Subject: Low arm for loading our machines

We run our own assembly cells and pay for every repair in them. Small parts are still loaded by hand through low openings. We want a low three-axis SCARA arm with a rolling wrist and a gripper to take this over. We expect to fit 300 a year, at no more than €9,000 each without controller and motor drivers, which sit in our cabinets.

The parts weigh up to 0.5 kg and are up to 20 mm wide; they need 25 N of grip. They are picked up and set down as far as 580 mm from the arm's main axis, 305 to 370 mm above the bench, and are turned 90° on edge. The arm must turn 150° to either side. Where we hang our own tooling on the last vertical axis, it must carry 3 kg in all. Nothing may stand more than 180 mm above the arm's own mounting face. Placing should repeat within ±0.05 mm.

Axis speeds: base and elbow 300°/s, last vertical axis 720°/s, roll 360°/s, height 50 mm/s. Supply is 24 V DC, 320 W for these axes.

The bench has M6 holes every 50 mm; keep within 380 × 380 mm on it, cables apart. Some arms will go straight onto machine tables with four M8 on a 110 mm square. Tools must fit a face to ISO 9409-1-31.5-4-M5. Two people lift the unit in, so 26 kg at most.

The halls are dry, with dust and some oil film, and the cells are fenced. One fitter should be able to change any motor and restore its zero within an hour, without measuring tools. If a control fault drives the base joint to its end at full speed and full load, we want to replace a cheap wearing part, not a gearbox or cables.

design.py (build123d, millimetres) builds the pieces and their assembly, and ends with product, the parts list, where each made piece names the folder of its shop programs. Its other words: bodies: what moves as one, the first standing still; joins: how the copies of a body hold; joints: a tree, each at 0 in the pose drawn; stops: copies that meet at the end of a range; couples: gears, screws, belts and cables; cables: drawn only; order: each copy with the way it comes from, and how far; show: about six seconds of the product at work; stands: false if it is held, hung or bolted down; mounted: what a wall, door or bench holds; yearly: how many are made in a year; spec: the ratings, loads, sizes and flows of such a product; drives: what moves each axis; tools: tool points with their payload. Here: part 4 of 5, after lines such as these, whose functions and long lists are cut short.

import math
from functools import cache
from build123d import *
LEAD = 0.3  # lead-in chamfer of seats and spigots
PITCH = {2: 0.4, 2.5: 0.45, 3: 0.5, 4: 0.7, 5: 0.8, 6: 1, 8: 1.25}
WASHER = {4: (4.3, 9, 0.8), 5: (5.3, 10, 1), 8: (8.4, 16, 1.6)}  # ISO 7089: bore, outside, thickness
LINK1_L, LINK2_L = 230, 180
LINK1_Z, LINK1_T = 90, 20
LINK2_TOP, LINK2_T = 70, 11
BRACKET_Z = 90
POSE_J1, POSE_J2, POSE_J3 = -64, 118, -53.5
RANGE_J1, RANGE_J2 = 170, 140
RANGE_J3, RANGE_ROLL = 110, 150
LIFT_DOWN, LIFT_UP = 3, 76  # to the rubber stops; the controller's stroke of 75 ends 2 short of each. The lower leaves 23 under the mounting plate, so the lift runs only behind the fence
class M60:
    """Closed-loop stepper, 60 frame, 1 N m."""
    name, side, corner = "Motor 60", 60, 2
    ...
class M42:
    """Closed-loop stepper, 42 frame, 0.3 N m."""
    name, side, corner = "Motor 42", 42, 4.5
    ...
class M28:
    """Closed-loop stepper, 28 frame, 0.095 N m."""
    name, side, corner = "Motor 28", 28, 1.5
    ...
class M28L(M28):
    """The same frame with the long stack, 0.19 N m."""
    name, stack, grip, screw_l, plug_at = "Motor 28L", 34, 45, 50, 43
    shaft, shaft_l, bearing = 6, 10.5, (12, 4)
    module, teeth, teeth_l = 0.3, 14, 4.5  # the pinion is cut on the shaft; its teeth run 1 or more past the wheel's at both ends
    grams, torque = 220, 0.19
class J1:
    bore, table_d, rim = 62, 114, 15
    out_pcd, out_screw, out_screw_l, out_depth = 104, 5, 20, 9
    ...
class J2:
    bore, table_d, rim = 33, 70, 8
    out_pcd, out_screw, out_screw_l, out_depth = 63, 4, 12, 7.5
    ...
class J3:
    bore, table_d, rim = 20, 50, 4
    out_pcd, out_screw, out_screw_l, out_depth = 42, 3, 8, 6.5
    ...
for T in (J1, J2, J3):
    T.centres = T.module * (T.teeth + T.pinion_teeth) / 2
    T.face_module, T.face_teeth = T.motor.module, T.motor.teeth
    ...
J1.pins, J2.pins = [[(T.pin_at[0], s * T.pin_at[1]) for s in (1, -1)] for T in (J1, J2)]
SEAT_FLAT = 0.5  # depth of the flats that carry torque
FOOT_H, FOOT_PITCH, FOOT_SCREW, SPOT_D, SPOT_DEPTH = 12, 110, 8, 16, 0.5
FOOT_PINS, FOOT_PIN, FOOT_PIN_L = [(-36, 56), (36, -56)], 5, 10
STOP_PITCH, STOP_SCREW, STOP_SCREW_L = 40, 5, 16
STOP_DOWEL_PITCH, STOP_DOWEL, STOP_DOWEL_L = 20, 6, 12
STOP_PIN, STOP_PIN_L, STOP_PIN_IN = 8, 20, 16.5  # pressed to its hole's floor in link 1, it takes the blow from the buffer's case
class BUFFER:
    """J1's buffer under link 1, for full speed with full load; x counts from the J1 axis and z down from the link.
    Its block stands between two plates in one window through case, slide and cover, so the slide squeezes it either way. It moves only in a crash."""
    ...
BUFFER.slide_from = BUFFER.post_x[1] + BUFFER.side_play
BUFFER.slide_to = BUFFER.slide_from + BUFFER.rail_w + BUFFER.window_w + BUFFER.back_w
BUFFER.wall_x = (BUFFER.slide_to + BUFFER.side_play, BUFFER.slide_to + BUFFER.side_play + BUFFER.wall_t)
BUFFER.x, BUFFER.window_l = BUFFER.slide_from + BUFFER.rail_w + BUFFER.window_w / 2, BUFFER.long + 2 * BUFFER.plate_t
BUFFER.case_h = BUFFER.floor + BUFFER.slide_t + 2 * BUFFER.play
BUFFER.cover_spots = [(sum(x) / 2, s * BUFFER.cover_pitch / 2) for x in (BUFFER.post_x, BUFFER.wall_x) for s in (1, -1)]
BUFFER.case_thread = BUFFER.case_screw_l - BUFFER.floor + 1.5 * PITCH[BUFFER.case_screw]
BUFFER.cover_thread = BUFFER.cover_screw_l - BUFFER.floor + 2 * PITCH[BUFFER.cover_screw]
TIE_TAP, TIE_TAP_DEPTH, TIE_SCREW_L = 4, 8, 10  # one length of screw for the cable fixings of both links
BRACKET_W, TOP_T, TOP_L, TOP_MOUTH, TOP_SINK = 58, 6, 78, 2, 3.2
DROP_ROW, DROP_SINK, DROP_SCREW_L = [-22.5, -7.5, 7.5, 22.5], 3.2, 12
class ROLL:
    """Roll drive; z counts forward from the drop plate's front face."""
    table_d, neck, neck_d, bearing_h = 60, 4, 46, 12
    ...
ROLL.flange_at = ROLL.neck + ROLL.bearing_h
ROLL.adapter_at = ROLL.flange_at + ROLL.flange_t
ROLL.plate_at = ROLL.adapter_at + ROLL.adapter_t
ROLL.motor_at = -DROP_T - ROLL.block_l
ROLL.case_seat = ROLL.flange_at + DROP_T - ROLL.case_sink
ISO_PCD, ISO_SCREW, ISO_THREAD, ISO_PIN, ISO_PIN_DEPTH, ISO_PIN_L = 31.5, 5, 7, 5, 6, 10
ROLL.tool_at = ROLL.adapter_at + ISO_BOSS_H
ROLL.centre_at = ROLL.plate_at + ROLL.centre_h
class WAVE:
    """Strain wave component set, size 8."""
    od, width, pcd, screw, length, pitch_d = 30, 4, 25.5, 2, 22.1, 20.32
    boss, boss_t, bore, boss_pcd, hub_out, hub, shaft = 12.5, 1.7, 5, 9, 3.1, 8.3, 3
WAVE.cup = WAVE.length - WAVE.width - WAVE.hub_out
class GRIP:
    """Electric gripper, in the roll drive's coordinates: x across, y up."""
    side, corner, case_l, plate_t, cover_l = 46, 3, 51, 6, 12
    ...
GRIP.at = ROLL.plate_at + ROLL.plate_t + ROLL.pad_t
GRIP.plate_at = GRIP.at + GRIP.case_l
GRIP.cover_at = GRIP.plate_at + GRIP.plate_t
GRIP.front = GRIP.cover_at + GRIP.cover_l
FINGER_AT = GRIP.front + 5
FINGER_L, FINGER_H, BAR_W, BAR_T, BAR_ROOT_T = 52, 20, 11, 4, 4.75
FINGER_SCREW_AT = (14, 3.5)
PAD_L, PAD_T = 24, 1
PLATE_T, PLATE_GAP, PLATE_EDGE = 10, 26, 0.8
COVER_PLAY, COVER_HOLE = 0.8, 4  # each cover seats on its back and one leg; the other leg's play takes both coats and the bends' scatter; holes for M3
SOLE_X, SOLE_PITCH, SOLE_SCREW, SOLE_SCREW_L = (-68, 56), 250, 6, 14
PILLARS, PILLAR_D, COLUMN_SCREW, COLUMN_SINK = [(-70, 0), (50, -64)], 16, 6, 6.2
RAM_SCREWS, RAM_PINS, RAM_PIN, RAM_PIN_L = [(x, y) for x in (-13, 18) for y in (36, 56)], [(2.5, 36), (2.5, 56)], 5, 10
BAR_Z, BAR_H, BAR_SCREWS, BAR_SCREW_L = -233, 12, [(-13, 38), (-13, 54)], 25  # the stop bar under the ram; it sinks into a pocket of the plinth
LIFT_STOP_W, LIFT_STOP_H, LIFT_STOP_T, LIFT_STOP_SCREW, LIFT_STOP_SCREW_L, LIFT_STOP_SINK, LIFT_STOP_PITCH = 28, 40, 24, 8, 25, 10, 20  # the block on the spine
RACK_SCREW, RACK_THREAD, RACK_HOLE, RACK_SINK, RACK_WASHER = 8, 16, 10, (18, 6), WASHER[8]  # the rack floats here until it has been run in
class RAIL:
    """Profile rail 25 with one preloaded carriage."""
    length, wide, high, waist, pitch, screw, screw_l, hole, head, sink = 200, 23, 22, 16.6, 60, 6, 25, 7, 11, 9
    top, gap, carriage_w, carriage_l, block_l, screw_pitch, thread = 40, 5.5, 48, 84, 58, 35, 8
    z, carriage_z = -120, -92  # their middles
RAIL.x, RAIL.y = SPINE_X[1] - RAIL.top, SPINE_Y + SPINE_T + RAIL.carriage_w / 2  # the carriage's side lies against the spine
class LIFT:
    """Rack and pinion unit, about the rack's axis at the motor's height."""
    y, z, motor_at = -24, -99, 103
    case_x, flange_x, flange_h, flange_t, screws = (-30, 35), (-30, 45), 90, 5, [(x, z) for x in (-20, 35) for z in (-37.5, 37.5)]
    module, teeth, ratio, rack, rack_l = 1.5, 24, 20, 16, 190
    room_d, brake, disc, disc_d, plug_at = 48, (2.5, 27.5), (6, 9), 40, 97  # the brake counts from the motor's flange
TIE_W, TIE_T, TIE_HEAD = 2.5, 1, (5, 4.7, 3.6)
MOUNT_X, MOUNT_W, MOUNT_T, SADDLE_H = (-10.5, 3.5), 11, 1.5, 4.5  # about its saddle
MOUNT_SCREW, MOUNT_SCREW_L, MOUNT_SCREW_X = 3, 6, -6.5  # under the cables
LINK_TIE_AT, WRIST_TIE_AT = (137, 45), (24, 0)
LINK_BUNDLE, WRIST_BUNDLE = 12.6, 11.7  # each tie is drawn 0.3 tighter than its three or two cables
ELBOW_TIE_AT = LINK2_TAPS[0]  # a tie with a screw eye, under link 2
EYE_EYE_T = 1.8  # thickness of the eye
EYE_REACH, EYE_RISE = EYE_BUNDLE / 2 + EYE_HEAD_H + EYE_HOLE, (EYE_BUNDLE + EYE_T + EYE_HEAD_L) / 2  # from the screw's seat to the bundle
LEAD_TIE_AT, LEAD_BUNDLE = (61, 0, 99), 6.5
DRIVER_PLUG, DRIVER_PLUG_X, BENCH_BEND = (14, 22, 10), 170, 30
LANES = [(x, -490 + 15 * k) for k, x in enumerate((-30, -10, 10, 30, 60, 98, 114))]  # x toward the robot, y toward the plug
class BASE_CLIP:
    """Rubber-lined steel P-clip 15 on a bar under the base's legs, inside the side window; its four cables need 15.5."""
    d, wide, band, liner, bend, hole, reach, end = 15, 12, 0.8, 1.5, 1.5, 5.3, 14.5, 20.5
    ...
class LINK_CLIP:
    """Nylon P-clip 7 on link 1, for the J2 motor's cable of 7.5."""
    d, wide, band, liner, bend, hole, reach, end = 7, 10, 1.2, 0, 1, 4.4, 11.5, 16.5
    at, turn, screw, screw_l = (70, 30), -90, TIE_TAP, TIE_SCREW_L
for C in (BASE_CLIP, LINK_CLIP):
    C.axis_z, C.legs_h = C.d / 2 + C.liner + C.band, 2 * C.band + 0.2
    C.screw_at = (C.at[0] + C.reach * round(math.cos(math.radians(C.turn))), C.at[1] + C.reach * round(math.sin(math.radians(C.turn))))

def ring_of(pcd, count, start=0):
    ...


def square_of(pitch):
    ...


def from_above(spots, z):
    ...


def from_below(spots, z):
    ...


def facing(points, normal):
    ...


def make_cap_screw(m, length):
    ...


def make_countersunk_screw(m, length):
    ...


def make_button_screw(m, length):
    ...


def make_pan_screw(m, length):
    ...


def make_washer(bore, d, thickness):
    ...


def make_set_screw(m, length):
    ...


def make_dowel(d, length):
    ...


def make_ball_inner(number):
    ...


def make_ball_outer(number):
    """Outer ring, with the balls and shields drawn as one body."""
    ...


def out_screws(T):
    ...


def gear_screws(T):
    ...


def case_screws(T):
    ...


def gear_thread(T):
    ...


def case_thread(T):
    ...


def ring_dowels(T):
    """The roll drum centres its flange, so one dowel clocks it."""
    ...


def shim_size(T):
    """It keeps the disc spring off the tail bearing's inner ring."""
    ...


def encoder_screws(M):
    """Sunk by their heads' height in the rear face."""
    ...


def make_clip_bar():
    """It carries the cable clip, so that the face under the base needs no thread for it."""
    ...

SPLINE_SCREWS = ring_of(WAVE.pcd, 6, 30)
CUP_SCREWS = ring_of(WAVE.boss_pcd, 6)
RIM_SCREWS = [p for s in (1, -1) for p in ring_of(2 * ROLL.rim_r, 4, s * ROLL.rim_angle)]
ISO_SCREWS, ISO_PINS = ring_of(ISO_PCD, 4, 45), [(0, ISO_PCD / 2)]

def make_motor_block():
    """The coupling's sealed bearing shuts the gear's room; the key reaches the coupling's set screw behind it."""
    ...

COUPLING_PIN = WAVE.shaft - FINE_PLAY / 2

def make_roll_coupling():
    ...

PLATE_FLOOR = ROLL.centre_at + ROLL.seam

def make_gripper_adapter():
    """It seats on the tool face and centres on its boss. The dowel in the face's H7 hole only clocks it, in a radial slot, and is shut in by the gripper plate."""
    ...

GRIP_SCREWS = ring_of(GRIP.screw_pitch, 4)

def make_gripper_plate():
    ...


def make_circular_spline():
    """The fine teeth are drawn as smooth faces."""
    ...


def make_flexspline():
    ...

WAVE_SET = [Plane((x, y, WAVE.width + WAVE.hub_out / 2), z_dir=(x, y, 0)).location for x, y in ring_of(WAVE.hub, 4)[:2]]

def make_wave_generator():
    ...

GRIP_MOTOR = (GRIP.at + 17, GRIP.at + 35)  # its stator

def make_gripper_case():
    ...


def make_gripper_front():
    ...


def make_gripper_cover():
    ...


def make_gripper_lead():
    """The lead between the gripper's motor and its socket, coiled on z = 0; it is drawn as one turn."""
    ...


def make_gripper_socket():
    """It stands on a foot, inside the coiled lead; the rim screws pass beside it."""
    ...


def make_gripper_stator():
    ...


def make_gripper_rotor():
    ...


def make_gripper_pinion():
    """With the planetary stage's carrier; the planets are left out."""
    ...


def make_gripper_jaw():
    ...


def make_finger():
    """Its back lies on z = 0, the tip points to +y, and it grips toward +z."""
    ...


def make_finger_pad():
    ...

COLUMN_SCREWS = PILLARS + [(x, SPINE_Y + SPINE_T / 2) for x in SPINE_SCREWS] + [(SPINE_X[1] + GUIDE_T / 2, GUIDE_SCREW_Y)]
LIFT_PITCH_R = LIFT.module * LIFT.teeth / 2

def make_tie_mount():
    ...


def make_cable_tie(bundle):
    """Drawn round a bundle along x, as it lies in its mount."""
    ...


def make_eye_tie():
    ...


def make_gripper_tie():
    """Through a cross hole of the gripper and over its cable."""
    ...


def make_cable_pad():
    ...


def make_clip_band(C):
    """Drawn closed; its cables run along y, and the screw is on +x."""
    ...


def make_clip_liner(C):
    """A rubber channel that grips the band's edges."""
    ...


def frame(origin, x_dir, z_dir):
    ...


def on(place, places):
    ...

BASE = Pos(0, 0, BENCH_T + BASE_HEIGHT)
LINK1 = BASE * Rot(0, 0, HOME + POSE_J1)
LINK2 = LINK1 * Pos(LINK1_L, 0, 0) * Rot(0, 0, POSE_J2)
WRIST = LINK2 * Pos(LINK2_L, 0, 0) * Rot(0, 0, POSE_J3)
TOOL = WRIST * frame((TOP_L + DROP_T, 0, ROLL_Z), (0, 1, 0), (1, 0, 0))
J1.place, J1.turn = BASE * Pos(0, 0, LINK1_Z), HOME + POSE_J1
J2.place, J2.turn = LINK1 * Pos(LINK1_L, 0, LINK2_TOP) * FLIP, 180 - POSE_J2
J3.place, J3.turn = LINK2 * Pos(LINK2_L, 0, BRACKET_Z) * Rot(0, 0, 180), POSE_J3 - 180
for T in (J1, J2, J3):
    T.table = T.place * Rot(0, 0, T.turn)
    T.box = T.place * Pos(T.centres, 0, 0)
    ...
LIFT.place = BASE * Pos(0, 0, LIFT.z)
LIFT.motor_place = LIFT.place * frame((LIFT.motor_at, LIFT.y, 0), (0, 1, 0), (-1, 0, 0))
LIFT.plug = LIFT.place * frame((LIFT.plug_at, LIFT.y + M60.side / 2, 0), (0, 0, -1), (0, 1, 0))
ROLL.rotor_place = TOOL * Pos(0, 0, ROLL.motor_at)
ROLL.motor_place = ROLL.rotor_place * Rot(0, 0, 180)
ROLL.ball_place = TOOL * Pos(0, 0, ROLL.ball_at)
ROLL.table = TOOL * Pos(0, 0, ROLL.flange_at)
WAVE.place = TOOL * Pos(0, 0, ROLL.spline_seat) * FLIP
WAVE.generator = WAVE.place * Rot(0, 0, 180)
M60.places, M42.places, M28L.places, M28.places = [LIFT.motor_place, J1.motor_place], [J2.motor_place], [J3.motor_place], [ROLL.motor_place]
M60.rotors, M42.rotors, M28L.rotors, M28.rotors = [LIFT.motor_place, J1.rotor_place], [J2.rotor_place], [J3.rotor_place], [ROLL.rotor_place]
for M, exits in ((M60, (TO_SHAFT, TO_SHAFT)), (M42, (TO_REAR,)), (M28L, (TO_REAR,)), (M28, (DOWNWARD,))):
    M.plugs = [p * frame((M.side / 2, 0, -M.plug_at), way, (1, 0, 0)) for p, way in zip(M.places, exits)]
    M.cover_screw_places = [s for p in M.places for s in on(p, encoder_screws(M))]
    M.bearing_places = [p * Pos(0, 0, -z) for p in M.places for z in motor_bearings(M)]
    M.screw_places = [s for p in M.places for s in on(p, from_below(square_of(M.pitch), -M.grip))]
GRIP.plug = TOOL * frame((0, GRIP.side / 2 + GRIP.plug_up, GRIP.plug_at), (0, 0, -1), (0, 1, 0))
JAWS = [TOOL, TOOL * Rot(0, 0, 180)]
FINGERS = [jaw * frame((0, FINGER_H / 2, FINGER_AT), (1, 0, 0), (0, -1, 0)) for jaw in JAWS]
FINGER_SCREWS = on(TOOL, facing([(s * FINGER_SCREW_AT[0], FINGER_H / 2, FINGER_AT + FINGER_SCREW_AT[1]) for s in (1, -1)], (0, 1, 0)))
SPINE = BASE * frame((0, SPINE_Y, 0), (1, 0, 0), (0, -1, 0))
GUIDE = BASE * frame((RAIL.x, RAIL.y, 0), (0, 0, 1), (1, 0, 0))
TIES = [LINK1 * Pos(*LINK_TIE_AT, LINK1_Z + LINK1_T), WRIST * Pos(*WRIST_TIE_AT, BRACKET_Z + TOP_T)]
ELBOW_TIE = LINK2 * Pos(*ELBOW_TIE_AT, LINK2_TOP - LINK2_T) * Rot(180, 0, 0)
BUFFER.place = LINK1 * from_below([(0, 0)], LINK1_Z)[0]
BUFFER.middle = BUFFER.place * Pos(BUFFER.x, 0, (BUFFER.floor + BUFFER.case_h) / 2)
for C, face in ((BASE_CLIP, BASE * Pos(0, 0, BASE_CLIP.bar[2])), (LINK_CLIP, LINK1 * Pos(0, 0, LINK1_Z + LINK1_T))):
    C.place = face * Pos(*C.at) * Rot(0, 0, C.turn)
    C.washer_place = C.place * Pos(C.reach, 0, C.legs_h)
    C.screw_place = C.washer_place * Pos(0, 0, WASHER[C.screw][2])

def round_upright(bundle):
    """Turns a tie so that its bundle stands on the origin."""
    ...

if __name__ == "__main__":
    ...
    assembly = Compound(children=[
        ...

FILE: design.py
        *[p * make_dowel(ROLL.dowel, ROLL.dowel_l) for p in on(ROLL.table, from_above(ring_dowels(ROLL), -ROLL.dowel_in))],  # Flange dowel
        WAVE.place * make_circular_spline(),  # Circular spline-1
        WAVE.place * make_flexspline(),  # Flexspline-1
        WAVE.generator * make_wave_generator(),  # Wave generator-1
        *[p * make_cap_screw(WAVE.screw, 8) for p in on(WAVE.place, from_above(SPLINE_SCREWS, WAVE.width))],  # Spline screw
        *[p * make_cap_screw(WAVE.screw, 6) for p in on(WAVE.place, from_above(CUP_SCREWS, WAVE.boss_t - WAVE.cup))],  # Cup screw
        *[WAVE.generator * p * Pos(0, 0, (COUPLING_PIN - WAVE.hub) / 2 + 3 - flat) * make_set_screw(2, 3) for p, flat in zip(WAVE_SET, (ROLL.flat, 0))],  # Hub set screw
        TOOL * make_roll_coupling(),  # Roll coupling-1
        TOOL * frame((M28.shaft / 2 - SEAT_FLAT + 3, 0, ROLL.set_screw_at), (0, 1, 0), (1, 0, 0)) * make_set_screw(ROLL.set_screw, 3),  # Coupling set screw-1
        ROLL.ball_place * make_ball_inner(ROLL.ball),  # Coupling bearing inner-1
        ROLL.ball_place * make_ball_outer(ROLL.ball),  # Coupling bearing outer-1
        TOOL * make_motor_block(),  # Motor block-1
        *[p * make_cap_screw(3, ROLL.block_screw_l) for p in on(TOOL, from_below(square_of(ROLL.block_pitch), ROLL.motor_at + ROLL.block_sink))],  # Block screw
        TOOL * make_gripper_adapter(),  # Gripper adapter-1
        *[p * make_countersunk_screw(ISO_SCREW, 10) for p in on(TOOL, from_above(ISO_SCREWS, ROLL.centre_at))],  # Adapter screw
        TOOL * Pos(*ISO_PINS[0], ROLL.tool_at - ISO_PIN_DEPTH + LEAD) * make_dowel(ISO_PIN, ISO_PIN_L),  # Adapter dowel-1
        TOOL * make_gripper_plate(),  # Gripper plate-1
        *[p * make_cap_screw(ROLL.rim_screw, ROLL.rim_screw_l) for p in on(TOOL, from_above(RIM_SCREWS, ROLL.plate_at + ROLL.plate_t - ROLL.rim_sink))],  # Rim screw
        *[p * make_cap_screw(GRIP.screw, GRIP.screw_l) for p in on(TOOL, from_below(GRIP_SCREWS, PLATE_FLOOR + GRIP.sink))],  # Gripper screw
        TOOL * make_gripper_case(),  # Gripper case-1
        TOOL * make_gripper_front(),  # Gripper front plate-1
        TOOL * make_gripper_cover(),  # Gripper cover-1
        *[p * make_pan_screw(GRIP.cover_screw, GRIP.cover_screw_l) for p in on(TOOL, from_above(GRIP.cover_screws, GRIP.front - GRIP.notch_depth))],  # Gripper cover screw
        TOOL * frame((0, GRIP.side / 2, GRIP.hank_at), (0, 0, 1), (0, 1, 0)) * make_gripper_lead(),  # Gripper lead-1
        TOOL * make_gripper_stator(),  # Gripper stator-1
        TOOL * make_gripper_rotor(),  # Gripper rotor-1
        TOOL * make_gripper_pinion(),  # Gripper pinion-1
        GRIP.plug * make_gripper_socket(),  # Gripper socket-1
        *[p * make_gripper_jaw() for p in JAWS],  # Gripper jaw
        *[p * make_finger() for p in FINGERS],  # Finger
        *[p * Pos(0, FINGER_L - PAD_L / 2, BAR_T) * make_finger_pad() for p in FINGERS],  # Finger pad
        *[p * make_cap_screw(3, 12) for p in FINGER_SCREWS],  # Finger screw
        *[p * make_tie_mount() for p in TIES],  # Tie mount
        *[p * Pos(MOUNT_SCREW_X, 0, MOUNT_T) * make_button_screw(MOUNT_SCREW, MOUNT_SCREW_L) for p in TIES],  # Tie mount screw
        TIES[0] * make_cable_tie(LINK_BUNDLE),  # Link tie-1
        TIES[1] * make_cable_tie(WRIST_BUNDLE),  # Wrist tie-1
        ELBOW_TIE * frame((0, -EYE_REACH, EYE_RISE), (0, 0, 1), (0, -1, 0)) * make_eye_tie(),  # Elbow tie-1
        ELBOW_TIE * Pos(0, 0, EYE_EYE_T) * make_button_screw(TIE_TAP, TIE_SCREW_L),  # Elbow tie screw-1
        BASE * make_clip_bar(),  # Clip bar-1
        *[p * make_countersunk_screw(BASE_CLIP.bar_screw, BASE_CLIP.bar_screw_l) for p in on(BASE, from_below(BASE_CLIP.bar_screws, BASE_CLIP.bar_gap))],  # Clip bar screw
        BASE_CLIP.place * make_clip_band(BASE_CLIP),  # Base clip-1
        BASE_CLIP.place * make_clip_liner(BASE_CLIP),  # Base clip liner-1
        BASE_CLIP.washer_place * make_washer(*WASHER[BASE_CLIP.screw]),  # Base clip washer-1
        BASE_CLIP.screw_place * make_button_screw(BASE_CLIP.screw, BASE_CLIP.screw_l),  # Base clip screw-1
        LINK_CLIP.place * make_clip_band(LINK_CLIP),  # Link clip-1
        LINK_CLIP.washer_place * make_washer(*WASHER[LINK_CLIP.screw]),  # Link clip washer-1
        LINK_CLIP.screw_place * make_button_screw(LINK_CLIP.screw, LINK_CLIP.screw_l),  # Link clip screw-1
        TOOL * frame((0, GRIP.side / 2, GRIP.holes[0]), (1, 0, 0), (0, 1, 0)) * make_cable_pad(),  # Cable pad-1
        WRIST * Pos(*LEAD_TIE_AT) * round_upright(LEAD_BUNDLE) * make_cable_tie(LEAD_BUNDLE),  # Lead tie-1
        *[TOOL * Pos(0, 0, z) * make_gripper_tie() for z in GRIP.holes[::2]],  # Gripper tie
    ])


# ---------------------------------------------------------------- bill of pieces
def spot(place, *point):
    return [round(v, 4) for v in (place * Pos(*(point or (0, 0, 0)))).position]


def way(place, *direction):
    return [round(v, 6) for v in (place * Pos(*direction)).position - place.position]


def made(name, material, finish):
    return {name: {"folder": name.lower().replace(" ", "_"), "material": material, "finish": finish}}


def bought(name, material, finish, grams, **more):
    return {"bought": name, "material": material, "finish": finish, "grams": grams, **more}


def tapped(places, m, depth):
    return [{"male": False, "d": m, "pitch": PITCH[m], "from": spot(p), "to": spot(p, 0, 0, -depth)} for p in places]


def cap(m, length, finish="zinc steel"):
    return {"bought": f"ISO4762 M{m}x{length}", "finish": finish}


def dowel(d, length):
    return {"bought": f"ISO2338 {d}x{length}"}


def roller_bearing(T, names, finish, grams):
    name = f"sealed crossed roller bearing with tapped rings {T.bore} x {T.table_d} x {T.bearing_h}, rollers {T.roller} on {T.race_d}, to order"
    outer = tapped(from_above(out_screws(T), 0), T.out_screw, T.out_depth)
    if T is not ROLL:
        outer += tapped(from_below(gear_screws(T), T.hub_in - T.bearing_h), T.gear_screw, gear_thread(T))
    inner = tapped(from_below(case_screws(T), -T.ring_to), T.case_screw, case_thread(T))
    return {names[0]: bought(name, "bearing steel", finish, grams[0], threads=outer), names[1]: bought(name, "bearing steel", "blackened steel", grams[1], threads=inner),
            names[2]: bought(name, "bearing steel", "ground steel", grams[2])}


def face_gear(T, grams):
    name = f"face gear, {T.wheel_teeth} teeth of module {T.face_module}, matched to its pinion of {T.face_teeth} teeth, to order"
    return bought(name, "case-hardened steel, 60 HRC", "ground steel", grams)


def table_pieces(j, T, ring_grams, wheel_grams, seal_grams, shim_grams):
    near, far = {"bought": f"BEARING {T.near}"}, {"bought": f"BEARING {T.far}"}
    return {
        **roller_bearing(T, (f"{j} table ring", f"{j} fixed ring", f"{j} roller row"), "blackened steel", ring_grams),
        f"{j} seal": bought(f"grease lip seal {T.table_d} x {T.seal_d} x {T.seal_h}, NBR, to order", "rubber NBR", "black rubber", seal_grams),
        **made(f"{j} ring gear", TEMPERED_STEEL, "ground steel"),
        **made(f"{j} pinion shaft", GEAR_STEEL, "ground steel"),
        **made(f"{j} gear case", ALLOY, "aluminium"),
        f"{j} pinion bearing inner": near, f"{j} pinion bearing outer": near, f"{j} tail bearing inner": far, f"{j} tail bearing outer": far,
        **made(f"{j} mesh spring", "spring steel", "bright steel"),
        f"{j} spring screw": {"bought": f"ISO4026 M{T.spring_screw}x{T.spring_screw_l}"},
        f"{j} disc spring": bought("ball bearing disc spring {} x {} x {}, free height {}, {} N".format(*T.disc), "spring steel", "blackened steel", 0.54 if T is J1 else 0.17, flexible=True),
        f"{j} shim": bought("shim ring {:g} x {:g} x {:g}, steel".format(*shim_size(T)), "spring steel", "bright steel", shim_grams),
        f"{j} face wheel": face_gear(T, wheel_grams),
        f"{j} gear screw": cap(T.gear_screw, T.gear_screw_l),
        f"{j} ring screw": cap(T.case_screw, T.case_screw_l),
        f"{j} gear case screw": cap(T.ear_screw, T.ear_screw_l),
        f"{j} table screw": cap(T.out_screw, T.out_screw_l),
        f"{j} table dowel": dowel(T.dowel, T.dowel_l),
    }


def motor_pieces(M, amps, front, caps, cover):
    shaft = f"pinion shaft of {M.teeth} teeth, module {M.module}," if M.teeth else f"flatted shaft {M.shaft} x {M.shaft_l}"
    name = f"closed-loop stepper motor {M.side} mm with {shaft} and absolute encoder, 24 V {amps} A, {M.torque} N m" + ", to order" * bool(M.teeth)
    parts = {"front cap": ("aluminium", front, 0.07), "stator": ("electrical steel", "black paint", 0.33), "winding": ("copper", "copper", 0.1), "rear cap": ("aluminium", caps, 0.17),
             "rotor": ("case-hardened steel, 60 HRC" if M.teeth else "steel", "ground steel", 0.19), "bearing": ("bearing steel", "ground steel", 0.012), "encoder gears": ("acetal (POM)", "white plastic", 0.015),
             "encoder board": ("FR4", "green plastic", 0.01), "encoder cover": ("PBT-GF30", cover, 0.06), "socket": ("PBT-GF30", "grey plastic", 0.01)}
    if M.cover_screw:
        parts["cover screw"] = ("steel", "zinc steel", 0.001)
    pieces = {f"{M.name} {part}": bought(name, material, finish, round(share * M.grams, 1)) for part, (material, finish, share) in parts.items()}
    return {**pieces, f"{M.name} screw": cap(M.screw, M.screw_l)}


ALLOY, GEAR_STEEL, TEMPERED_STEEL = "aluminium 6061-T6", "case-hardening steel 16MnCr5", "alloy steel 42CrMo4"  # the last is bought at 30 HRC
PROFILE_RAIL = f"profile rail and carriage 25, standard, {RAIL.length} long, 26.5 kN"
RACK_UNIT = f"rack and pinion unit with planetary gearbox {LIFT.ratio} to 1 and spring-applied brake 0.6 N m, 24 V 6 W, stroke 100, 600 N"
STRAIN_WAVE = "strain wave reducer, cup component set 8, 50 to 1, 1.8 N m"
GRIPPER = "electric rack and pinion gripper with stepper motor and encoder, 24 V 0.5 A, stroke 25, 25 N"
P_CLIP = "P-clip 15 mm, band 12 wide, rubber-lined steel, M5"

GREY_METAL, GREY_COVER = "#a4a4a6 paint", "#8c8c8e plastic"
PIECES = {
    **made("Bench plate", ALLOY, "aluminium"),
    **made("Pedestal foot", ALLOY, "black paint"),
    **made("Pedestal deck", ALLOY, "black paint"),
    **made("Pedestal spine", ALLOY, "aluminium"),
    **made("Pillar", ALLOY, "aluminium"),
    **made("Near cover", "steel DC01", "black paint"),
    **made("Far cover", "steel DC01", "black paint"),
    **made("Guide plate", ALLOY, "aluminium"),
    **made("Lift ram", ALLOY, "aluminium"),
    **made("Stop bar", ALLOY, "aluminium"),
    **made("Lift stop block", ALLOY, "aluminium"),
    **made("Stop pad", "rubber NBR", "black rubber"),
    **made("Mounting plate", ALLOY, "aluminium"),
    "Lift rail": bought(PROFILE_RAIL, "bearing steel", "ground steel", 642),
    "Lift carriage": bought(PROFILE_RAIL, "bearing steel", "ground steel", 510, threads=tapped(from_above(square_of(RAIL.screw_pitch), RAIL.top), RAIL.screw, RAIL.thread)),
    "Lift case": bought(RACK_UNIT, "aluminium", "black paint", 1000, threads=tapped(facing([(LIFT.motor_at, LIFT.y + y, z) for y, z in square_of(M60.pitch)], (1, 0, 0)), M60.screw, 8)),
    "Lift pinion": bought(RACK_UNIT, "case-hardened steel, 60 HRC", "ground steel", 480),
    "Lift brake": bought(RACK_UNIT, "steel", "blackened steel", 270),
    "Lift socket": bought(RACK_UNIT, "PBT-GF30", "black plastic", 1),
    "Lift sun": bought(RACK_UNIT, "case-hardened steel, 60 HRC", "ground steel", 50),
    "Lift rack": bought(RACK_UNIT, "case-hardened steel, 60 HRC", "blackened steel", 350, threads=tapped(facing([(0, -PLATE_T - LIFT.z, 0)], (0, 1, 0)), RACK_SCREW, RACK_THREAD)),
    "Guide plate screw": cap(COLUMN_SCREW, 16), "Carriage screw": cap(RAIL.screw, 12), "Rail screw": cap(RAIL.screw, RAIL.screw_l), "Lift stop screw": cap(LIFT_STOP_SCREW, LIFT_STOP_SCREW_L),
    "Lift screw": cap(6, 16), "Deck screw": cap(COLUMN_SCREW, 16), "Plinth screw": cap(COLUMN_SCREW, 25), "Sole screw": cap(SOLE_SCREW, SOLE_SCREW_L),
    "Cover screw": {"bought": "ISO7380 M3x8", "finish": "blackened steel"},
    "Stop bar screw": {"bought": f"ISO10642 M{COLUMN_SCREW}x{BAR_SCREW_L}"}, "Plate screw": cap(COLUMN_SCREW, 16), "Ram dowel": dowel(RAM_PIN, RAM_PIN_L),
    "Rack screw": {"bought": f"ISO7380 M{RACK_SCREW}x16"}, "Rack washer": {"bought": f"ISO7089 M{RACK_SCREW}"},
    "Earth screw": cap(5, 20, "blackened steel"), "Foot dowel": dowel(FOOT_PIN, FOOT_PIN_L), "Foot screw": cap(FOOT_SCREW, 30),
    **made("Base housing", "aluminium A356", "#2b2b2e paint"),
    **made("J1 stop block", TEMPERED_STEEL, "zinc steel"),
    **made("J1 buffer", "TPU", "black rubber"),
    **made("J1 buffer plate", "mild steel S235", "zinc steel"),
    **made("J1 buffer slide", TEMPERED_STEEL, "zinc steel"),
    **made("J1 buffer case", ALLOY, "aluminium"),
    **made("J1 buffer cover", ALLOY, "aluminium"),
    "J1 buffer case screw": {"bought": f"ISO10642 M{BUFFER.case_screw}x{BUFFER.case_screw_l}"}, "J1 buffer cover screw": {"bought": f"ISO10642 M{BUFFER.cover_screw}x{BUFFER.cover_screw_l}"},
    "J1 stop screw": {"bought": f"ISO7380 M{STOP_SCREW}x{STOP_SCREW_L}", "finish": "blackened steel"}, "J1 stop dowel": dowel(STOP_DOWEL, STOP_DOWEL_L),
    "J1 stop pin": bought(f"hardened dowel pin {STOP_PIN} m6 x {STOP_PIN_L}, steel, ISO 8734", "hardened steel, 60 HRC", "ground steel", 7.8),
    **table_pieces("J1", J1, (712, 489, 42), 70, 5, 0.2),
    "J1 gear case dowel": dowel(J1.pin_d, J1.pin_l),
    **made("Link 1", ALLOY, "polished aluminium"),
    **made("J2 case", ALLOY, "aluminium"),
    "J2 case screw": cap(J2.fix_screw, J2.fix_screw_l), "J2 case dowel": dowel(J2.pin_d, J2.pin_l),
    **table_pieces("J2", J2, (167, 165, 6), 21, 2, 0.1),
    **made("Link 2", ALLOY, "polished aluminium"),
    **made("Cable sleeve", "acetal (POM)", "black plastic"),
    **made("J3 case", ALLOY, "aluminium"),
    "J3 case screw": cap(J3.fix_screw, J3.fix_screw_l),
    **table_pieces("J3", J3, (82, 53, 3), 11, 1, 0.1),
    **motor_pieces(M60, 3.6, GREY_METAL, GREY_METAL, GREY_COVER),
    **motor_pieces(M42, 1.8, GREY_METAL, GREY_METAL, GREY_COVER),
    **motor_pieces(M28L, 1.4, "black paint", GREY_METAL, "black plastic"),
    **motor_pieces(M28, 1.4, "black paint", GREY_METAL, "black plastic"),
    "Large plug": bought("keyed motor and encoder plug with locking lever, 4 A", "PBT-GF30", "#56565a plastic", 12),
    "Small plug": bought("keyed latching plug for motor and encoder or brake, 2 A", "PBT-GF30", "black plastic", 2),
    "Driver plug": bought("keyed driver plug, 4 A", "PA6", "black plastic", 4),
    **made("Top plate", ALLOY, "aluminium"),
    **made("Drop plate", ALLOY, "aluminium"),
    **made("Roll housing", ALLOY, "aluminium"),
    **made("Motor block", ALLOY, "aluminium"),
    **made("Roll coupling", "stainless steel 303", "stainless steel"),
    **made("Output flange", "stainless steel 303", "stainless steel"),
    **made("Gripper adapter", ALLOY, "aluminium"),
    **made("Gripper plate", ALLOY, "aluminium"),
    **roller_bearing(ROLL, ("Roll drum ring", "Roll fixed ring", "Roll roller row"), "ground steel", (106, 88, 4)),
    "Coupling bearing inner": {"bought": f"BEARING {ROLL.ball}"}, "Coupling bearing outer": {"bought": f"BEARING {ROLL.ball}"},
    "Circular spline": bought(STRAIN_WAVE, "cast iron", "grey steel", 13),
    "Flexspline": bought(STRAIN_WAVE, "alloy steel", "bright steel", 5.1, flexible=True),
    "Wave generator": bought(STRAIN_WAVE, "bearing steel", "bright steel", 7.8, threads=tapped(WAVE_SET, 2, (WAVE.hub - WAVE.shaft) / 2)),
    "Drop plate screw": cap(3, DROP_SCREW_L), "Roll ring screw": cap(ROLL.case_screw, ROLL.case_screw_l), "Flange screw": cap(ROLL.out_screw, ROLL.out_screw_l),
    "Flange dowel": dowel(ROLL.dowel, ROLL.dowel_l), "Spline screw": cap(WAVE.screw, 8), "Cup screw": cap(WAVE.screw, 6), "Block screw": cap(3, ROLL.block_screw_l),
    "Hub set screw": {"bought": "ISO4026 M2x3"}, "Coupling set screw": {"bought": f"ISO4026 M{ROLL.set_screw}x3"},
    "Adapter screw": {"bought": f"ISO10642 M{ISO_SCREW}x10"}, "Adapter dowel": dowel(ISO_PIN, ISO_PIN_L),
    "Rim screw": cap(ROLL.rim_screw, ROLL.rim_screw_l), "Gripper screw": cap(GRIP.screw, GRIP.screw_l), "Finger screw": cap(3, 12),
    "Gripper case": bought(GRIPPER, "aluminium", GREY_METAL, 150, threads=tapped(from_below(GRIP_SCREWS, GRIP.at), GRIP.screw, 7)),
    "Gripper front plate": bought(GRIPPER, "aluminium", "aluminium", 30),
    "Gripper cover": bought(GRIPPER, "aluminium", "black paint", 22),
    "Gripper cover screw": bought(GRIPPER, "steel", "zinc steel", 0.4),
    "Gripper lead": bought(GRIPPER, "rubber", "#2c2c2e rubber", 6),
    "Gripper stator": bought(GRIPPER, "electrical steel", "blackened steel", 58),
    "Gripper rotor": bought(GRIPPER, "steel", "ground steel", 25),
    "Gripper pinion": bought(GRIPPER, "case-hardened steel, 60 HRC", "ground steel", 40),
    "Gripper socket": bought(GRIPPER, "PBT-GF30", "black plastic", 1),
    "Gripper jaw": bought(GRIPPER, "hardened stainless steel", "stainless steel", 27, threads=tapped(facing([(FINGER_SCREW_AT[0], GRIP.tab_h / 2, FINGER_AT + FINGER_SCREW_AT[1])], (0, 1, 0)), 3, GRIP.tab_h)),
    **made("Finger", ALLOY, "aluminium"),
    **made("Finger pad", "rubber NBR", "black rubber"),
    **made("Cable pad", "rubber NBR", "black rubber"),
    "Base clip": bought(P_CLIP, "zinc steel", "zinc steel", 6.6), "Base clip liner": bought(P_CLIP, "rubber", "black rubber", 1.6, flexible=True),
    **made("Clip bar", ALLOY, "aluminium"),
    "Clip bar screw": {"bought": f"ISO10642 M{BASE_CLIP.bar_screw}x{BASE_CLIP.bar_screw_l}"},
    "Link clip": bought("nylon P-clip 7 mm, 10 wide, M4, black", "pa6", "black plastic", 0.7, flexible=True),
    **{f"{name} screw": {"bought": f"ISO7380 M{C.screw}x{C.screw_l}", "finish": "blackened steel"} for name, C in (("Base clip", BASE_CLIP), ("Link clip", LINK_CLIP))},
    **{f"{name} washer": {"bought": f"ISO7089 M{C.screw}", "finish": "blackened steel"} for name, C in (("Base clip", BASE_CLIP), ("Link clip", LINK_CLIP))},
    "Tie mount": bought("cable tie mount 14 x 11 for an M3 screw", "PA6", "white plastic", 0.3), "Tie mount screw": {"bought": f"ISO7380 M{MOUNT_SCREW}x{MOUNT_SCREW_L}"},
    **{name: bought("cable tie 2.5 x 100, nylon, 80 N", "pa66", "white plastic", 0.3, flexible=True) for name in ("Link tie", "Wrist tie", "Lead tie")},
    "Elbow tie": bought("cable tie 3.6 x 150, screw eye M4, nylon, 180 N", "pa66", "white plastic", 0.81), "Elbow tie screw": {"bought": f"ISO7380 M{TIE_TAP}x{TIE_SCREW_L}"},
    "Gripper tie": bought("cable tie 2.5 x 200, nylon, 80 N", "pa66", "white plastic", 0.5, flexible=True),
}


# ---------------------------------------------------------------- bodies
def one(*names):
    return [f"{name}-1" for name in names]


def many(name, count, first=1):
    return [f"{name}-{k}" for k in range(first, first + count)]


def stator_of(M, k):
    parts = ("front cap", "stator", "winding", "rear cap", "encoder gears", "encoder board", "encoder cover", "socket")
    return [f"{M.name} {part}-{k}" for part in parts] + many(f"{M.name} bearing", 2, 2 * k - 1) + many(f"{M.name} cover screw", len(encoder_screws(M)), 4 * k - 3)


def rotor_of(M, k):
    return f"{M.name} rotor-{k}"


def screws_of(M, k):
    return many(f"{M.name} screw", 4, 4 * k - 3)


TABLES = {"J1": (J1, 2), "J2": (J2, 1), "J3": (J3, 1)}  # each with the number of its motor


def case_of(j):
    T, k = TABLES[j]
    return [*one(*[f"{j} {n}" for n in ("fixed ring", "roller row", "seal", "shim", "pinion bearing outer", "tail bearing outer", "disc spring", "mesh spring", "spring screw", "gear case")]),
            *many(f"{j} ring screw", 6), *many(f"{j} gear case screw", len(T.ear_spots)), *stator_of(T.motor, k), *screws_of(T.motor, k)]


def table_of(j):
    return [*one(f"{j} table ring", f"{j} ring gear"), *many(f"{j} gear screw", 6), *many(f"{j} table screw", 6), *many(f"{j} table dowel", 2)]


GRIPPER_CASE = one("Gripper case", "Gripper front plate", "Gripper cover", "Gripper stator", "Gripper socket", "Gripper lead") + many("Gripper cover screw", 2)
BODIES = {
    "pedestal": one("Bench plate", "Pedestal foot"),
    "lift rotor": [rotor_of(M60, 1), "Lift sun-1"],
    "lift pinion": one("Lift pinion"),
    "base": [*one("Mounting plate", "Lift rack", "Rack screw", "Rack washer", "Lift ram", "Lift rail", "Stop bar", "Earth screw", "Base housing", "J1 stop block"),
             *one("Clip bar", "Base clip", "Base clip liner", "Base clip washer", "Base clip screw"), *many("Clip bar screw", 2),
             *many("Rail screw", 4), *many("Ram dowel", 2), *many("Stop bar screw", 2), *many("Plate screw", 4),
             *many("Foot dowel", 2), *many("Foot screw", 4), *many("J1 stop screw", 2), *many("J1 stop dowel", 2), *many("J1 gear case dowel", 2), *case_of("J1"), "Large plug-2"],
    "link 1": [*table_of("J1"), *one("Link 1", "J1 stop pin", "J1 buffer", "J2 case", "Tie mount", "Tie mount screw", "Link tie", "Link clip", "Link clip washer", "Link clip screw"),
               *one("J1 buffer case", "J1 buffer slide", "J1 buffer cover"), *many("J1 buffer plate", 2), *many("J1 buffer cover screw", 4), *many("J1 buffer case screw", 4),
               *many("J2 case screw", 4), *many("J2 case dowel", 2), *case_of("J2"), "Large plug-3"],
    "link 2": [*table_of("J2"), *one("Link 2", "Cable sleeve", "J3 case", "Small plug", "Elbow tie", "Elbow tie screw"), *many("J3 case screw", 4), *case_of("J3")],
    "wrist": [*table_of("J3"), *one("Top plate", "Drop plate", "Roll housing", "Roll fixed ring", "Roll roller row", "Circular spline", "Motor block", "Coupling bearing outer"),
              *many("Drop plate screw", 4), *many("Roll ring screw", 6),
              *many("Spline screw", 6), *many("Block screw", 4), *stator_of(M28, 1), *screws_of(M28, 1), "Small plug-2", "Tie mount-2", "Tie mount screw-2", "Wrist tie-1", "Lead tie-1"],
    "roll rotor": [rotor_of(M28, 1), *one("Roll coupling", "Coupling set screw", "Coupling bearing inner", "Wave generator"), *many("Hub set screw", 2)],
    "hand": [*one("Roll drum ring", "Output flange", "Flange dowel", "Flexspline", "Gripper adapter", "Adapter dowel", "Gripper plate"), *GRIPPER_CASE, *many("Flange screw", 6),
             *many("Cup screw", 6), *many("Adapter screw", 4), *many("Rim screw", 8), *many("Gripper screw", 4), *many("Gripper tie", 2), "Cable pad-1", "Small plug-3"],
    "gripper rotor": one("Gripper rotor"),
    "gripper pinion": one("Gripper pinion"),
    "upper jaw": one("Gripper jaw", "Finger", "Finger pad", "Finger screw"),
    "lower jaw": ["Gripper jaw-2", "Finger-2", "Finger pad-2", "Finger screw-2"],
}
JOINS = [
    *[[pin, "Lift ram-1", "press"] for pin in many("Ram dowel", 2)],
    *[[pin, "J1 stop block-1", "press"] for pin in many("J1 stop dowel", 2)],
    ["J1 stop pin-1", "Link 1-1", "press"],
    *[["J1 buffer-1", plate, "glue"] for plate in many("J1 buffer plate", 2)],
    *[[pad, seat, "glue"] for pad, seat in zip(many("Stop pad", 2), one("Pedestal foot", "Lift stop block"))],
    *[[pin, "Mounting plate-1", "press"] for pin in many("Foot dowel", 2)],
    *[[pin, "Base housing-1", "press"] for pin in many("J1 gear case dowel", 2)],
    *[[pin, "Link 1-1", "press"] for pin in many("J2 case dowel", 2)],
    ["Flange dowel-1", "Roll drum ring-1", "press"],
    ["Coupling bearing inner-1", "Roll coupling-1", "press"],
    *[[f"Finger pad-{k}", f"Finger-{k}", "glue"] for k in (1, 2)],
    ["Cable pad-1", "Gripper case-1", "glue"],
    *[[tie, mount, "tie"] for tie, mount in zip(one("Link tie", "Wrist tie"), many("Tie mount", 2))],
    *[[tie, "Gripper case-1", "tie"] for tie in many("Gripper tie", 2)],
]
PLUGGED = {"Large plug-1": ("Motor 60 socket-1", M60.plugs[0]), "Large plug-2": ("Motor 60 socket-2", M60.plugs[1]), "Large plug-3": ("Motor 42 socket-1", M42.plugs[0]),
           "Small plug-1": ("Motor 28L socket-1", M28L.plugs[0]), "Small plug-2": ("Motor 28 socket-1", M28.plugs[0]), "Small plug-3": ("Gripper socket-1", GRIP.plug),
           "Small plug-4": ("Lift socket-1", LIFT.plug)}
JOINS += [[plug, socket, "press"] for plug, (socket, _) in PLUGGED.items()]


# ---------------------------------------------------------------- motion
def hinge(name, on_body, moves, place, axis=(0, 0, 1), **more):
    return {"name": name, "type": "hinge", "on": on_body, "moves": moves, "at": spot(place), "axis": way(place, *axis), **more}


def slide(name, on_body, moves, place, axis, travel):
    return {"name": name, "type": "slide", "on": on_body, "moves": moves, "at": spot(place), "axis": way(place, *axis), "range": list(travel)}


def couple(follows, drive, ratio, between, **more):
    return {"follows": follows, "drive": drive, "ratio": ratio, "between": between, **more}


def from_pose(limit, pose):
    return [-limit - pose, limit - pose]


# Each range holds from home; folded tight, link 2 or the gripper can reach the base and its motor, and the controller keeps them out.
# J3 ends 3 degrees before the roll motor's cover meets the J3 gear case, the roll where it takes 183 of the 202 in the gripper's cable loop.
# The speeds are each axis's own. This hand with its part overhangs J3 by 0.26 kg m and 0.047 kg m2, so the controller keeps the J3 axis, and the pads about it, under 1000 mm/s and 3 m/s2.
# With the wrist straight a J2 move then asks 1.56 N m of J3, its own move 0.6 (240 degrees a second within 40 degrees), seal and cables 0.2: 2.4 in all.
# Its motor holds 4.8 N m through 30 to 1, and its driver limits that to 3.5. The lift's driver limits its motor to 0.67 N m, which is the rack unit's 600 N.
LIFT_MM, GRIP_MM = math.radians(LIFT_PITCH_R), math.radians(GRIP.module * GRIP.teeth / 2)  # a degree of the pinion
JOINTS = [
    slide("lift", "pedestal", "base", BASE, (0, 0, 1), (-LIFT_DOWN, LIFT_UP)),
    hinge("lift pinion", "pedestal", "lift pinion", LIFT.place * Pos(0, LIFT.y, 0), (1, 0, 0)),
    hinge("lift rotor", "pedestal", "lift rotor", LIFT.motor_place, (0, 0, -1)),
    hinge("J1", "base", "link 1", J1.place, range=from_pose(RANGE_J1, POSE_J1)),
    hinge("J2", "link 1", "link 2", J2.place, (0, 0, -1), range=from_pose(RANGE_J2, POSE_J2)),
    hinge("J3", "link 2", "wrist", J3.place, range=from_pose(RANGE_J3, POSE_J3)),
    hinge("roll", "wrist", "hand", ROLL.table, range=from_pose(RANGE_ROLL, 0)),
    hinge("roll rotor", "wrist", "roll rotor", ROLL.motor_place),
    slide("grip", "hand", "upper jaw", TOOL * Pos(0, 0, GRIP.front), (0, 1, 0), (-GRIP.close, GRIP.open)),
    slide("lower jaw", "hand", "lower jaw", TOOL * Pos(0, 0, GRIP.front), (0, -1, 0), (-GRIP.close, GRIP.open)),
    hinge("gripper pinion", "hand", "gripper pinion", TOOL * Pos(0, 0, GRIP.cover_at)),
    hinge("gripper rotor", "hand", "gripper rotor", TOOL * Pos(0, 0, GRIP_MOTOR[1])),
]
COUPLES = [
    couple("lift pinion", "lift", 1 / LIFT_MM, one("Lift pinion", "Lift rack"), unit=True),
    couple("lift rotor", "lift pinion", LIFT.ratio, one("Lift sun", "Lift pinion"), unit=True),
    couple("roll rotor", "roll", -ROLL.ratio, one("Wave generator", "Flexspline"), unit=True),
    couple("gripper pinion", "grip", 1 / GRIP_MM, one("Gripper pinion", "Gripper jaw"), unit=True),
    couple("lower jaw", "gripper pinion", GRIP_MM, ["Gripper jaw-2", "Gripper pinion-1"], unit=True),
    couple("gripper rotor", "gripper pinion", GRIP.ratio, one("Gripper rotor", "Gripper pinion"), unit=True),
]
DRIVES = [
    {"joint": "lift", "by": ["Motor 60 stator-1", rotor_of(M60, 1)], "rated": 600, "peak": 600, "speed": 50, "brake": True},
    {"joint": "roll", "by": ["Motor 28 stator-1", rotor_of(M28, 1)], "rated": 1.8, "peak": 3.3, "speed": 360, "brake": False},
    {"joint": "grip", "by": one("Gripper stator", "Gripper rotor"), "rated": 25, "peak": 25, "speed": 78, "brake": False},
]
for j, carrier, case, up, rated, peak, speed in (("J1", "base", "Base housing-1", 1, 12, 24, 300), ("J2", "link 1", "J2 case-1", -1, 4.5, 8.5, 300), ("J3", "link 2", "J3 case-1", 1, 2.4, 3.5, 720)):
    T, k = TABLES[j]
    shaft, rotor = f"{j} pinion shaft-1", rotor_of(T.motor, k)
    pressed = one(f"{j} pinion bearing inner", f"{j} tail bearing inner", f"{j} face wheel")
    BODIES[f"{j} pinion"], BODIES[f"{j} rotor"] = [shaft, *pressed], [rotor]
    JOINS += [[part, shaft, "press"] for part in pressed] + [[pin, f"{j} table ring-1", "press"] for pin in many(f"{j} table dowel", 2)] + [[f"{j} seal-1", case, "press"]]
    JOINTS += [hinge(f"{j} pinion", carrier, f"{j} pinion", T.near_place, (0, 0, up)), hinge(f"{j} rotor", carrier, f"{j} rotor", T.motor_place)]
    COUPLES += [couple(f"{j} pinion", j, -T.teeth / T.pinion_teeth, [shaft, f"{j} ring gear-1"]),
                couple(f"{j} rotor", f"{j} pinion", -up * T.first_ratio, [rotor, f"{j} face wheel-1"])]
    DRIVES.append({"joint": j, "by": [f"{T.motor.name} stator-{k}", rotor], "rated": rated, "peak": peak, "speed": speed, "brake": False})


# ---------------------------------------------------------------- order of assembly
def put(copies, place=None, direction=(0, 0, 1), travel=40):
    step = {"put": [copies] if isinstance(copies, str) else copies}
    return {**step, "from": way(place, *direction), "travel": travel} if place else step


def group(name, *steps):
    return {"group": name, "steps": list(steps)}


def plug_in(plug):
    return put(plug, PLUGGED[plug][1], travel=10)


BACK = (0, 0, -1)


def table_steps(j, case):
    """A table is built on its case: bearing and seal from the output side, the drive from the back, all packed with grease.
    The ring gear is clocked true to 0.01 before its screws are tightened. The shaft with its bearings slides in by hand, turned until its teeth enter.
    The ring screws are tightened last, with the table pushed up until the sprung pinion floats at every tooth. The pair is lapped in under that spring and washed out before it is greased."""
    T, k = TABLES[j]
    rings = lambda name: one(f"{j} {name} bearing inner", f"{j} {name} bearing outer")
    return [
        group(f"{j} bearing", put(one(f"{j} table ring", f"{j} fixed ring", f"{j} roller row")), put(many(f"{j} table dowel", 2), T.place, travel=15),
              put(f"{j} ring gear-1", T.place, BACK, 15), put(many(f"{j} gear screw", 6), T.place, BACK, 25)),
        group(f"{j} shaft", put(f"{j} pinion shaft-1"), put(rings("pinion"), T.place, BACK, 60), put(f"{j} face wheel-1", T.place, BACK, 50),
              put(rings("tail"), T.place, BACK, 15)),
        group(f"{j} table", put(case), put(f"@{j} bearing", T.place), put(many(f"{j} ring screw", 6), T.place, BACK, 60), put(f"{j} seal-1", T.place, travel=35),
              put(f"@{j} shaft", T.place, BACK, 60), put(f"{j} mesh spring-1", T.spring_place, travel=45), put(f"{j} spring screw-1", T.spring_place, travel=30),
              put(f"{j} shim-1", T.place, BACK, 10), put(f"{j} disc spring-1", T.place, BACK, 10), *([put(many("J1 gear case dowel", 2), T.place, BACK, 60)] if T is J1 else []),
              put(f"{j} gear case-1", T.place, BACK, 60),
              put(many(f"{j} gear case screw", len(T.ear_spots)), T.place, BACK if T.ear_t else (0, 0, 1), 50),
              put([*stator_of(T.motor, k), rotor_of(T.motor, k)], T.motor_place, BACK, 35), put(screws_of(T.motor, k), T.motor_place, BACK, 80),
              *([put("@cable clip", BASE, BACK, 40), put(many("Clip bar screw", 2), BASE, BACK, 25)] if T is J1 else [])),
    ]


# Every screw goes in with medium threadlocker. The roll motor's are tightened while it turns slowly, so that the coupling centres it.
# The lift unit's screws and the rack's stay slack until the lift has been run through its stroke: the rail alone guides it. The covers go on after that.
# The deck's screws are tightened with the home pin through the deck in the ram, so that the two holes line up.
# Each bearing's dowels are pressed before it is mounted, with its outer ring flat on the anvil, so that no force passes through the rollers.
# The arm's four cables are laid in the base clip before the base goes on, and their loop is drawn up through the J1 bore.
# The J2 motor is changed with its gear case, which lifts off upward; every other motor comes off by its own four screws, the roll motor after the coupling's set screw.
ORDER = [
    group("slide", put("Lift ram-1"), put(one("Lift rail", "Lift carriage"), GUIDE, travel=10), put([f"Rail screw-{k}" for k in (1, 2, 4)], GUIDE, travel=40),
          {**put("Rail screw-3", GUIDE, travel=40), "aside": {"Lift carriage-1": way(GUIDE, -RAIL.pitch, 0, 0)}},
          put(many("Ram dowel", 2), BASE, travel=10), put("Stop bar-1", BASE, BACK, 10), put(many("Stop bar screw", 2), BASE, BACK, 30)),
    group("foot", put("Pedestal foot-1"), put("Stop pad-1", BASE, travel=15)),
    group("pedestal", put("Pedestal spine-1"), put("Guide plate-1", GUIDE, travel=10), put(many("Guide plate screw", 3), GUIDE, travel=25),
          put("Lift stop block-1", SPINE, BACK, 10), put(many("Lift stop screw", 2), SPINE, BACK, 40), put("Stop pad-2", BASE, BACK, 10),
          put("@slide", SPINE, BACK, 60), put(many("Carriage screw", 4), GUIDE, travel=25),
          put(one("Lift case", "Lift pinion", "Lift sun", "Lift brake", "Lift socket", "Lift rack"), SPINE, travel=20), put(many("Lift screw", 4), SPINE, travel=25),
          put([*stator_of(M60, 1), rotor_of(M60, 1)], LIFT.motor_place, BACK, 25), put(screws_of(M60, 1), LIFT.motor_place, BACK, 80),
          put("@foot", BASE, BACK, 20), put(many("Pillar", 2), BASE, travel=10), put(many("Plinth screw", len(COLUMN_SCREWS)), BASE, BACK, 35),
          put("Pedestal deck-1", BASE, travel=50), put(many("Deck screw", len(COLUMN_SCREWS)), BASE, travel=25)),
    put("Bench plate-1"), put("@pedestal", BASE, travel=20), put(many("Sole screw", 4), BASE, travel=30),
    put("Mounting plate-1", BASE, travel=20), put(many("Plate screw", 4), BASE, travel=25), put("Rack washer-1", BASE, travel=10), put("Rack screw-1", BASE, travel=25),
    *[{"put": [name], "path": [way(BASE, -COVER_PLAY / 2, 0, 0), way(BASE, 0, 100 * s, 0)]} for name, s in (("Near cover-1", -1), ("Far cover-1", 1))],
    *[put([f"Cover screw-{k}" for k in numbers], BASE, side, 12) for numbers, side in (((1, 2, 5, 6), (-1, 0, 0)), ((3, 7), (0, -1, 0)), ((4, 8), (0, 1, 0)))],
    put("Earth screw-1", BASE, travel=25), put(many("Foot dowel", 2), BASE, travel=10),
    group("cable clip", put("Clip bar-1"), put(one("Base clip", "Base clip liner"), BASE, travel=10),
          put("Base clip washer-1", BASE_CLIP.place, (0.6, 0, 0.8), 25), put("Base clip screw-1", BASE, travel=25)),
    *table_steps("J1", "Base housing-1"),
    put("@J1 table", BASE, travel=30), put(many("Foot screw", 4), BASE, travel=100),
    group("J1 stop", put("J1 stop block-1"), put(many("J1 stop dowel", 2), BASE, BACK, 10)), put("@J1 stop", BASE, travel=30), put(many("J1 stop screw", 2), BASE, travel=30),
    *table_steps("J2", "J2 case-1"),
    *table_steps("J3", "J3 case-1"),
    group("forearm", put("Link 2-1"), put("Cable sleeve-1", BASE, travel=15), put("@J3 table", BASE, travel=45), put(many("J3 case screw", 4), BASE, travel=35), plug_in("Small plug-1"),
          put("Elbow tie-1", BASE, BACK, 10), put("Elbow tie screw-1", BASE, BACK, 15)),
    group("buffer unit", put("J1 buffer case-1"), put("J1 buffer slide-1", BASE, BACK, 15), put(many("J1 buffer plate", 2), BASE, BACK, 15), put("J1 buffer-1", BASE, BACK, 15),
          put("J1 buffer cover-1", BASE, BACK, 10), put(many("J1 buffer cover screw", 4), BASE, BACK, 15)),
    group("arm", put("Link 1-1"), put("J1 stop pin-1", BASE, BACK, 20),
          put(many("J2 case dowel", 2), BASE, BACK, 25), put("@J2 table", BASE, BACK, 55), put(many("J2 case screw", 4), BASE, BACK, 45),
          put("@buffer unit", BASE, BACK, 15), put(many("J1 buffer case screw", 4), BASE, BACK, 25),
          put("@forearm", BASE, BACK, 35), put(many("J2 table screw", 6), BASE, BACK, 20), plug_in("Large plug-3")),
    put("@arm", BASE, travel=30), put(many("J1 table screw", 6), BASE, travel=30),
    group("roll input", put("Roll coupling-1"), put(one("Coupling bearing inner", "Coupling bearing outer"), TOOL, travel=15), put("Wave generator-1", TOOL, travel=12),
          *[put(f"Hub set screw-{k + 1}", WAVE.generator * p, travel=20) for k, p in enumerate(WAVE_SET)]),
    group("motor block", put("Motor block-1"), put("@roll input", TOOL, travel=20)),
    group("roll bearing", put(one("Roll drum ring", "Roll fixed ring", "Roll roller row")), put("Flange dowel-1", TOOL, travel=12)),
    group("roll drive", put("Drop plate-1"), put("Roll housing-1", TOOL, travel=15), put("@roll bearing", TOOL, travel=15),
          put(many("Roll ring screw", 6), TOOL, BACK, 25), put("Output flange-1", TOOL, travel=20), put(many("Flange screw", 6), TOOL, travel=15),
          put(one("Circular spline", "Flexspline"), TOOL, BACK, 30), put(many("Cup screw", 6), TOOL, BACK, 35), put(many("Spline screw", 6), TOOL, BACK, 15),
          put("@motor block", TOOL, BACK, 15), put(many("Block screw", 4), TOOL, BACK, 30), put([*stator_of(M28, 1), rotor_of(M28, 1)], TOOL, BACK, 15),
          put("Coupling set screw-1", TOOL, (1, 0, 0), 25), put(screws_of(M28, 1), TOOL, BACK, 50), plug_in("Small plug-2")),
    put("Top plate-1", BASE, travel=15), put(many("J3 table screw", 6), BASE, travel=15),
    put("@roll drive", TOOL, travel=80), put(many("Drop plate screw", 4), TOOL, travel=20),
    put("Adapter dowel-1", TOOL, travel=15), put("Gripper adapter-1", TOOL, travel=15), put(many("Adapter screw", 4), TOOL, travel=15),
    group("gripper", put([*GRIPPER_CASE, *one("Gripper rotor", "Gripper pinion"), *many("Gripper jaw", 2)]), put("Gripper plate-1", TOOL, BACK, 10), put(many("Gripper screw", 4), TOOL, BACK, 20)),
    put("@gripper", TOOL, travel=15), put(many("Rim screw", 8), TOOL, travel=100),
    *[step for k in (1, 2) for step in (group(f"finger {k}", put(f"Finger-{k}"), put(f"Finger pad-{k}", FINGERS[k - 1], travel=10)), put(f"@finger {k}", TOOL, travel=65))],
    put(many("Finger screw", 2), TOOL, (0, 1, 0), 30),
    plug_in("Large plug-1"), plug_in("Large plug-2"), plug_in("Small plug-3"), plug_in("Small plug-4"), put(many("Driver plug", len(LANES)), BASE, travel=20),
    put("Link clip-1", BASE, travel=10), put("Link clip washer-1", BASE, travel=15), put("Link clip screw-1", BASE, travel=15),
    put(many("Tie mount", 2), BASE, travel=10), put(many("Tie mount screw", 2), BASE, travel=15), put("Cable pad-1", BASE, travel=10),
    {"put": one("Link tie", "Wrist tie", "Lead tie") + many("Gripper tie", 2), "in_place": "tied"},
]

# ---------------------------------------------------------------- cables
FRAMES = {"pedestal": BASE, "base": BASE, "link 1": LINK1, "link 2": LINK2, "wrist": WRIST, "hand": WRIST}

def cable(number, P, plug, last_body, *stretches):
    """From a driver plug on the bench to a motor's plug; each stretch is a body and its points in that link's coordinates."""
    (x, y), z = LANES[number], DRIVER_PLUG[2] / 2
    bench = [(DRIVER_PLUG_X, y, z), (x + BENCH_BEND, y, z), (x, y + BENCH_BEND, z)]
    end = PLUGGED[plug][1] * Pos(P.long / 2 + P.nose, 0, P.foot + P.high / 2)
    line = [*[("pedestal", Vector(p)) for p in bench], *[(body, Vector(spot(FRAMES[body], *p))) for body, *points in stretches for p in points], (last_body, end.position)]
    units = [(b - a).normalized() for (_, a), (_, b) in zip(line, line[1:])]
    lengths = [(b - a).length for (_, a), (_, b) in zip(line, line[1:])]
    bends = [(u * b + v * a).normalized() for u, v, a, b in zip(units, units[1:], lengths, lengths[1:])]
    ways = [Vector(-1, 0, 0), *bends, Vector(way(end, -1, 0, 0))]
    return {"d": P.cable, "finish": "#2c2c2e rubber", "through": [[body, [round(v, 2) for v in p], [round(v, 3) for v in d]] for (body, p), d in zip(line, ways)]}


def bundled(path, across, above):
    """One cable of a bundle, to the right of its centre line and above it."""
    line = [Vector(p) for p in path]
    headings = [(b - a).normalized() for a, b in zip([line[0], *line], [*line[1:], line[-1]])]
    rights = [h.cross(Vector(0, 0, 1)).normalized() for h in headings]
    return [tuple(p + r * across + r.cross(h) * above) for p, h, r in zip(line, headings, rights)]


def up_through_base(number):
    """Across the bench, in at the side window, through the base clip and round the coil in the J1 bore."""
    a, b = [math.copysign(4, v) for v in CLIP_SEATS[number]]
    clip = [(BASE_CLIP.at[0], BASE_CLIP.at[1] + y, BASE_CLIP.bar[2] + BASE_CLIP.axis_z) for y in (-7, 7)]
    return (("pedestal", (LANES[number][0], -378, -236), (LANES[number][0] / 2, -342, -160 + b)),
            ("base", (a, -290 - b, -76 + b), (a, -215, -35 + b), (a, -148, -20 + b), (1.2 * a, -105, -1 + b), (1.2 * a, -76, 14 + b), *bundled([*clip, *J1_COIL], *CLIP_SEATS[number])))


def in_link_tie(number):
    (x, y), (across, above) = LINK_TIE_AT, TIE_SEATS[number]
    return x, y - across, LINK1_Z + LINK1_T + MOUNT_T + TIE_T + LINK_BUNDLE / 2 + above


def through_elbow(number):
    """Down the J2 bore, each cable in its place, and round the loop to the elbow tie."""
    x, y = ring_of(2 * ELBOW_SPREAD, 3, -35)[number]
    return ("link 1", (LINK1_L + x, y, 97)), ("link 2", (x, y, 66), *under_link_2(number)[:len(J2_LOOP) + 1])


def under_link_2(number):
    return bundled([*J2_LOOP, (ELBOW_TIE_AT[0], ELBOW_TIE_AT[1] + EYE_REACH, LINK2_TOP - LINK2_T - EYE_RISE), *J3_LOOP], *TIE_SEATS[number])


def to_wrist(number, side, *bend):
    """From the elbow tie round the loop below the J3 motor, and up the sleeve to the wrist tie."""
    y, tie = 3.5 * side, (WRIST_TIE_AT[0], 2.95 * side, BRACKET_Z + TOP_T + MOUNT_T + TIE_T + WRIST_BUNDLE / 2)
    return ("link 2", *under_link_2(number)[len(J2_LOOP) + 1:], (LINK2_L, y, 56), (LINK2_L, y, 68)), ("wrist", *bend, tie)


# Cables 1 to 4 are torsion cable for 360 degrees a metre. Between two fixings each has 500 for J1's 170 degrees, 410 for J2's 140 and 370 for J3's 110, or more.
CLIP_SEATS, TIE_SEATS, ELBOW_SPREAD = [(-3.6, 3), (-3.7, -3.3), (2.3, 4.1), (3, -2.5)], [(0, 3.4), (-2.95, -1.7), (2.95, -1.7)], 6  # places in the bundle
J1_COIL = [(9, -22, 14), (17, -11, 9), (25, 3, 8), (25, 20, 12), (11, 33, 20), (-10, 29, 27), (-26, 8, 25), (-23, -14, 27), (-4, -26, 29), (18, -18, 31), (24, 4, 34), (10, 21, 39), (-13, 19, 47), (-22, 7, 56)]
J2_LOOP = [(10, -14, 39), (19, -17, 31), (31, -15, 24), (42, -3, 18), (43, 15, 16), (27, 33, 20), (0, 32, 28), (-19, 13, 38), (-17, -11, 46), (3, -24, 50), (26, -24, 51)]
J3_LOOP = [(72, -22, 42), (94, -23, 36), (116, -17, 30), (131, 1, 29), (126, 26, 32), (102, 35, 33), (82, 21, 28), (82, -2, 21), (102, -17, 16), (130, -16, 17), (157, -7, 23), (173, -1, 38)]
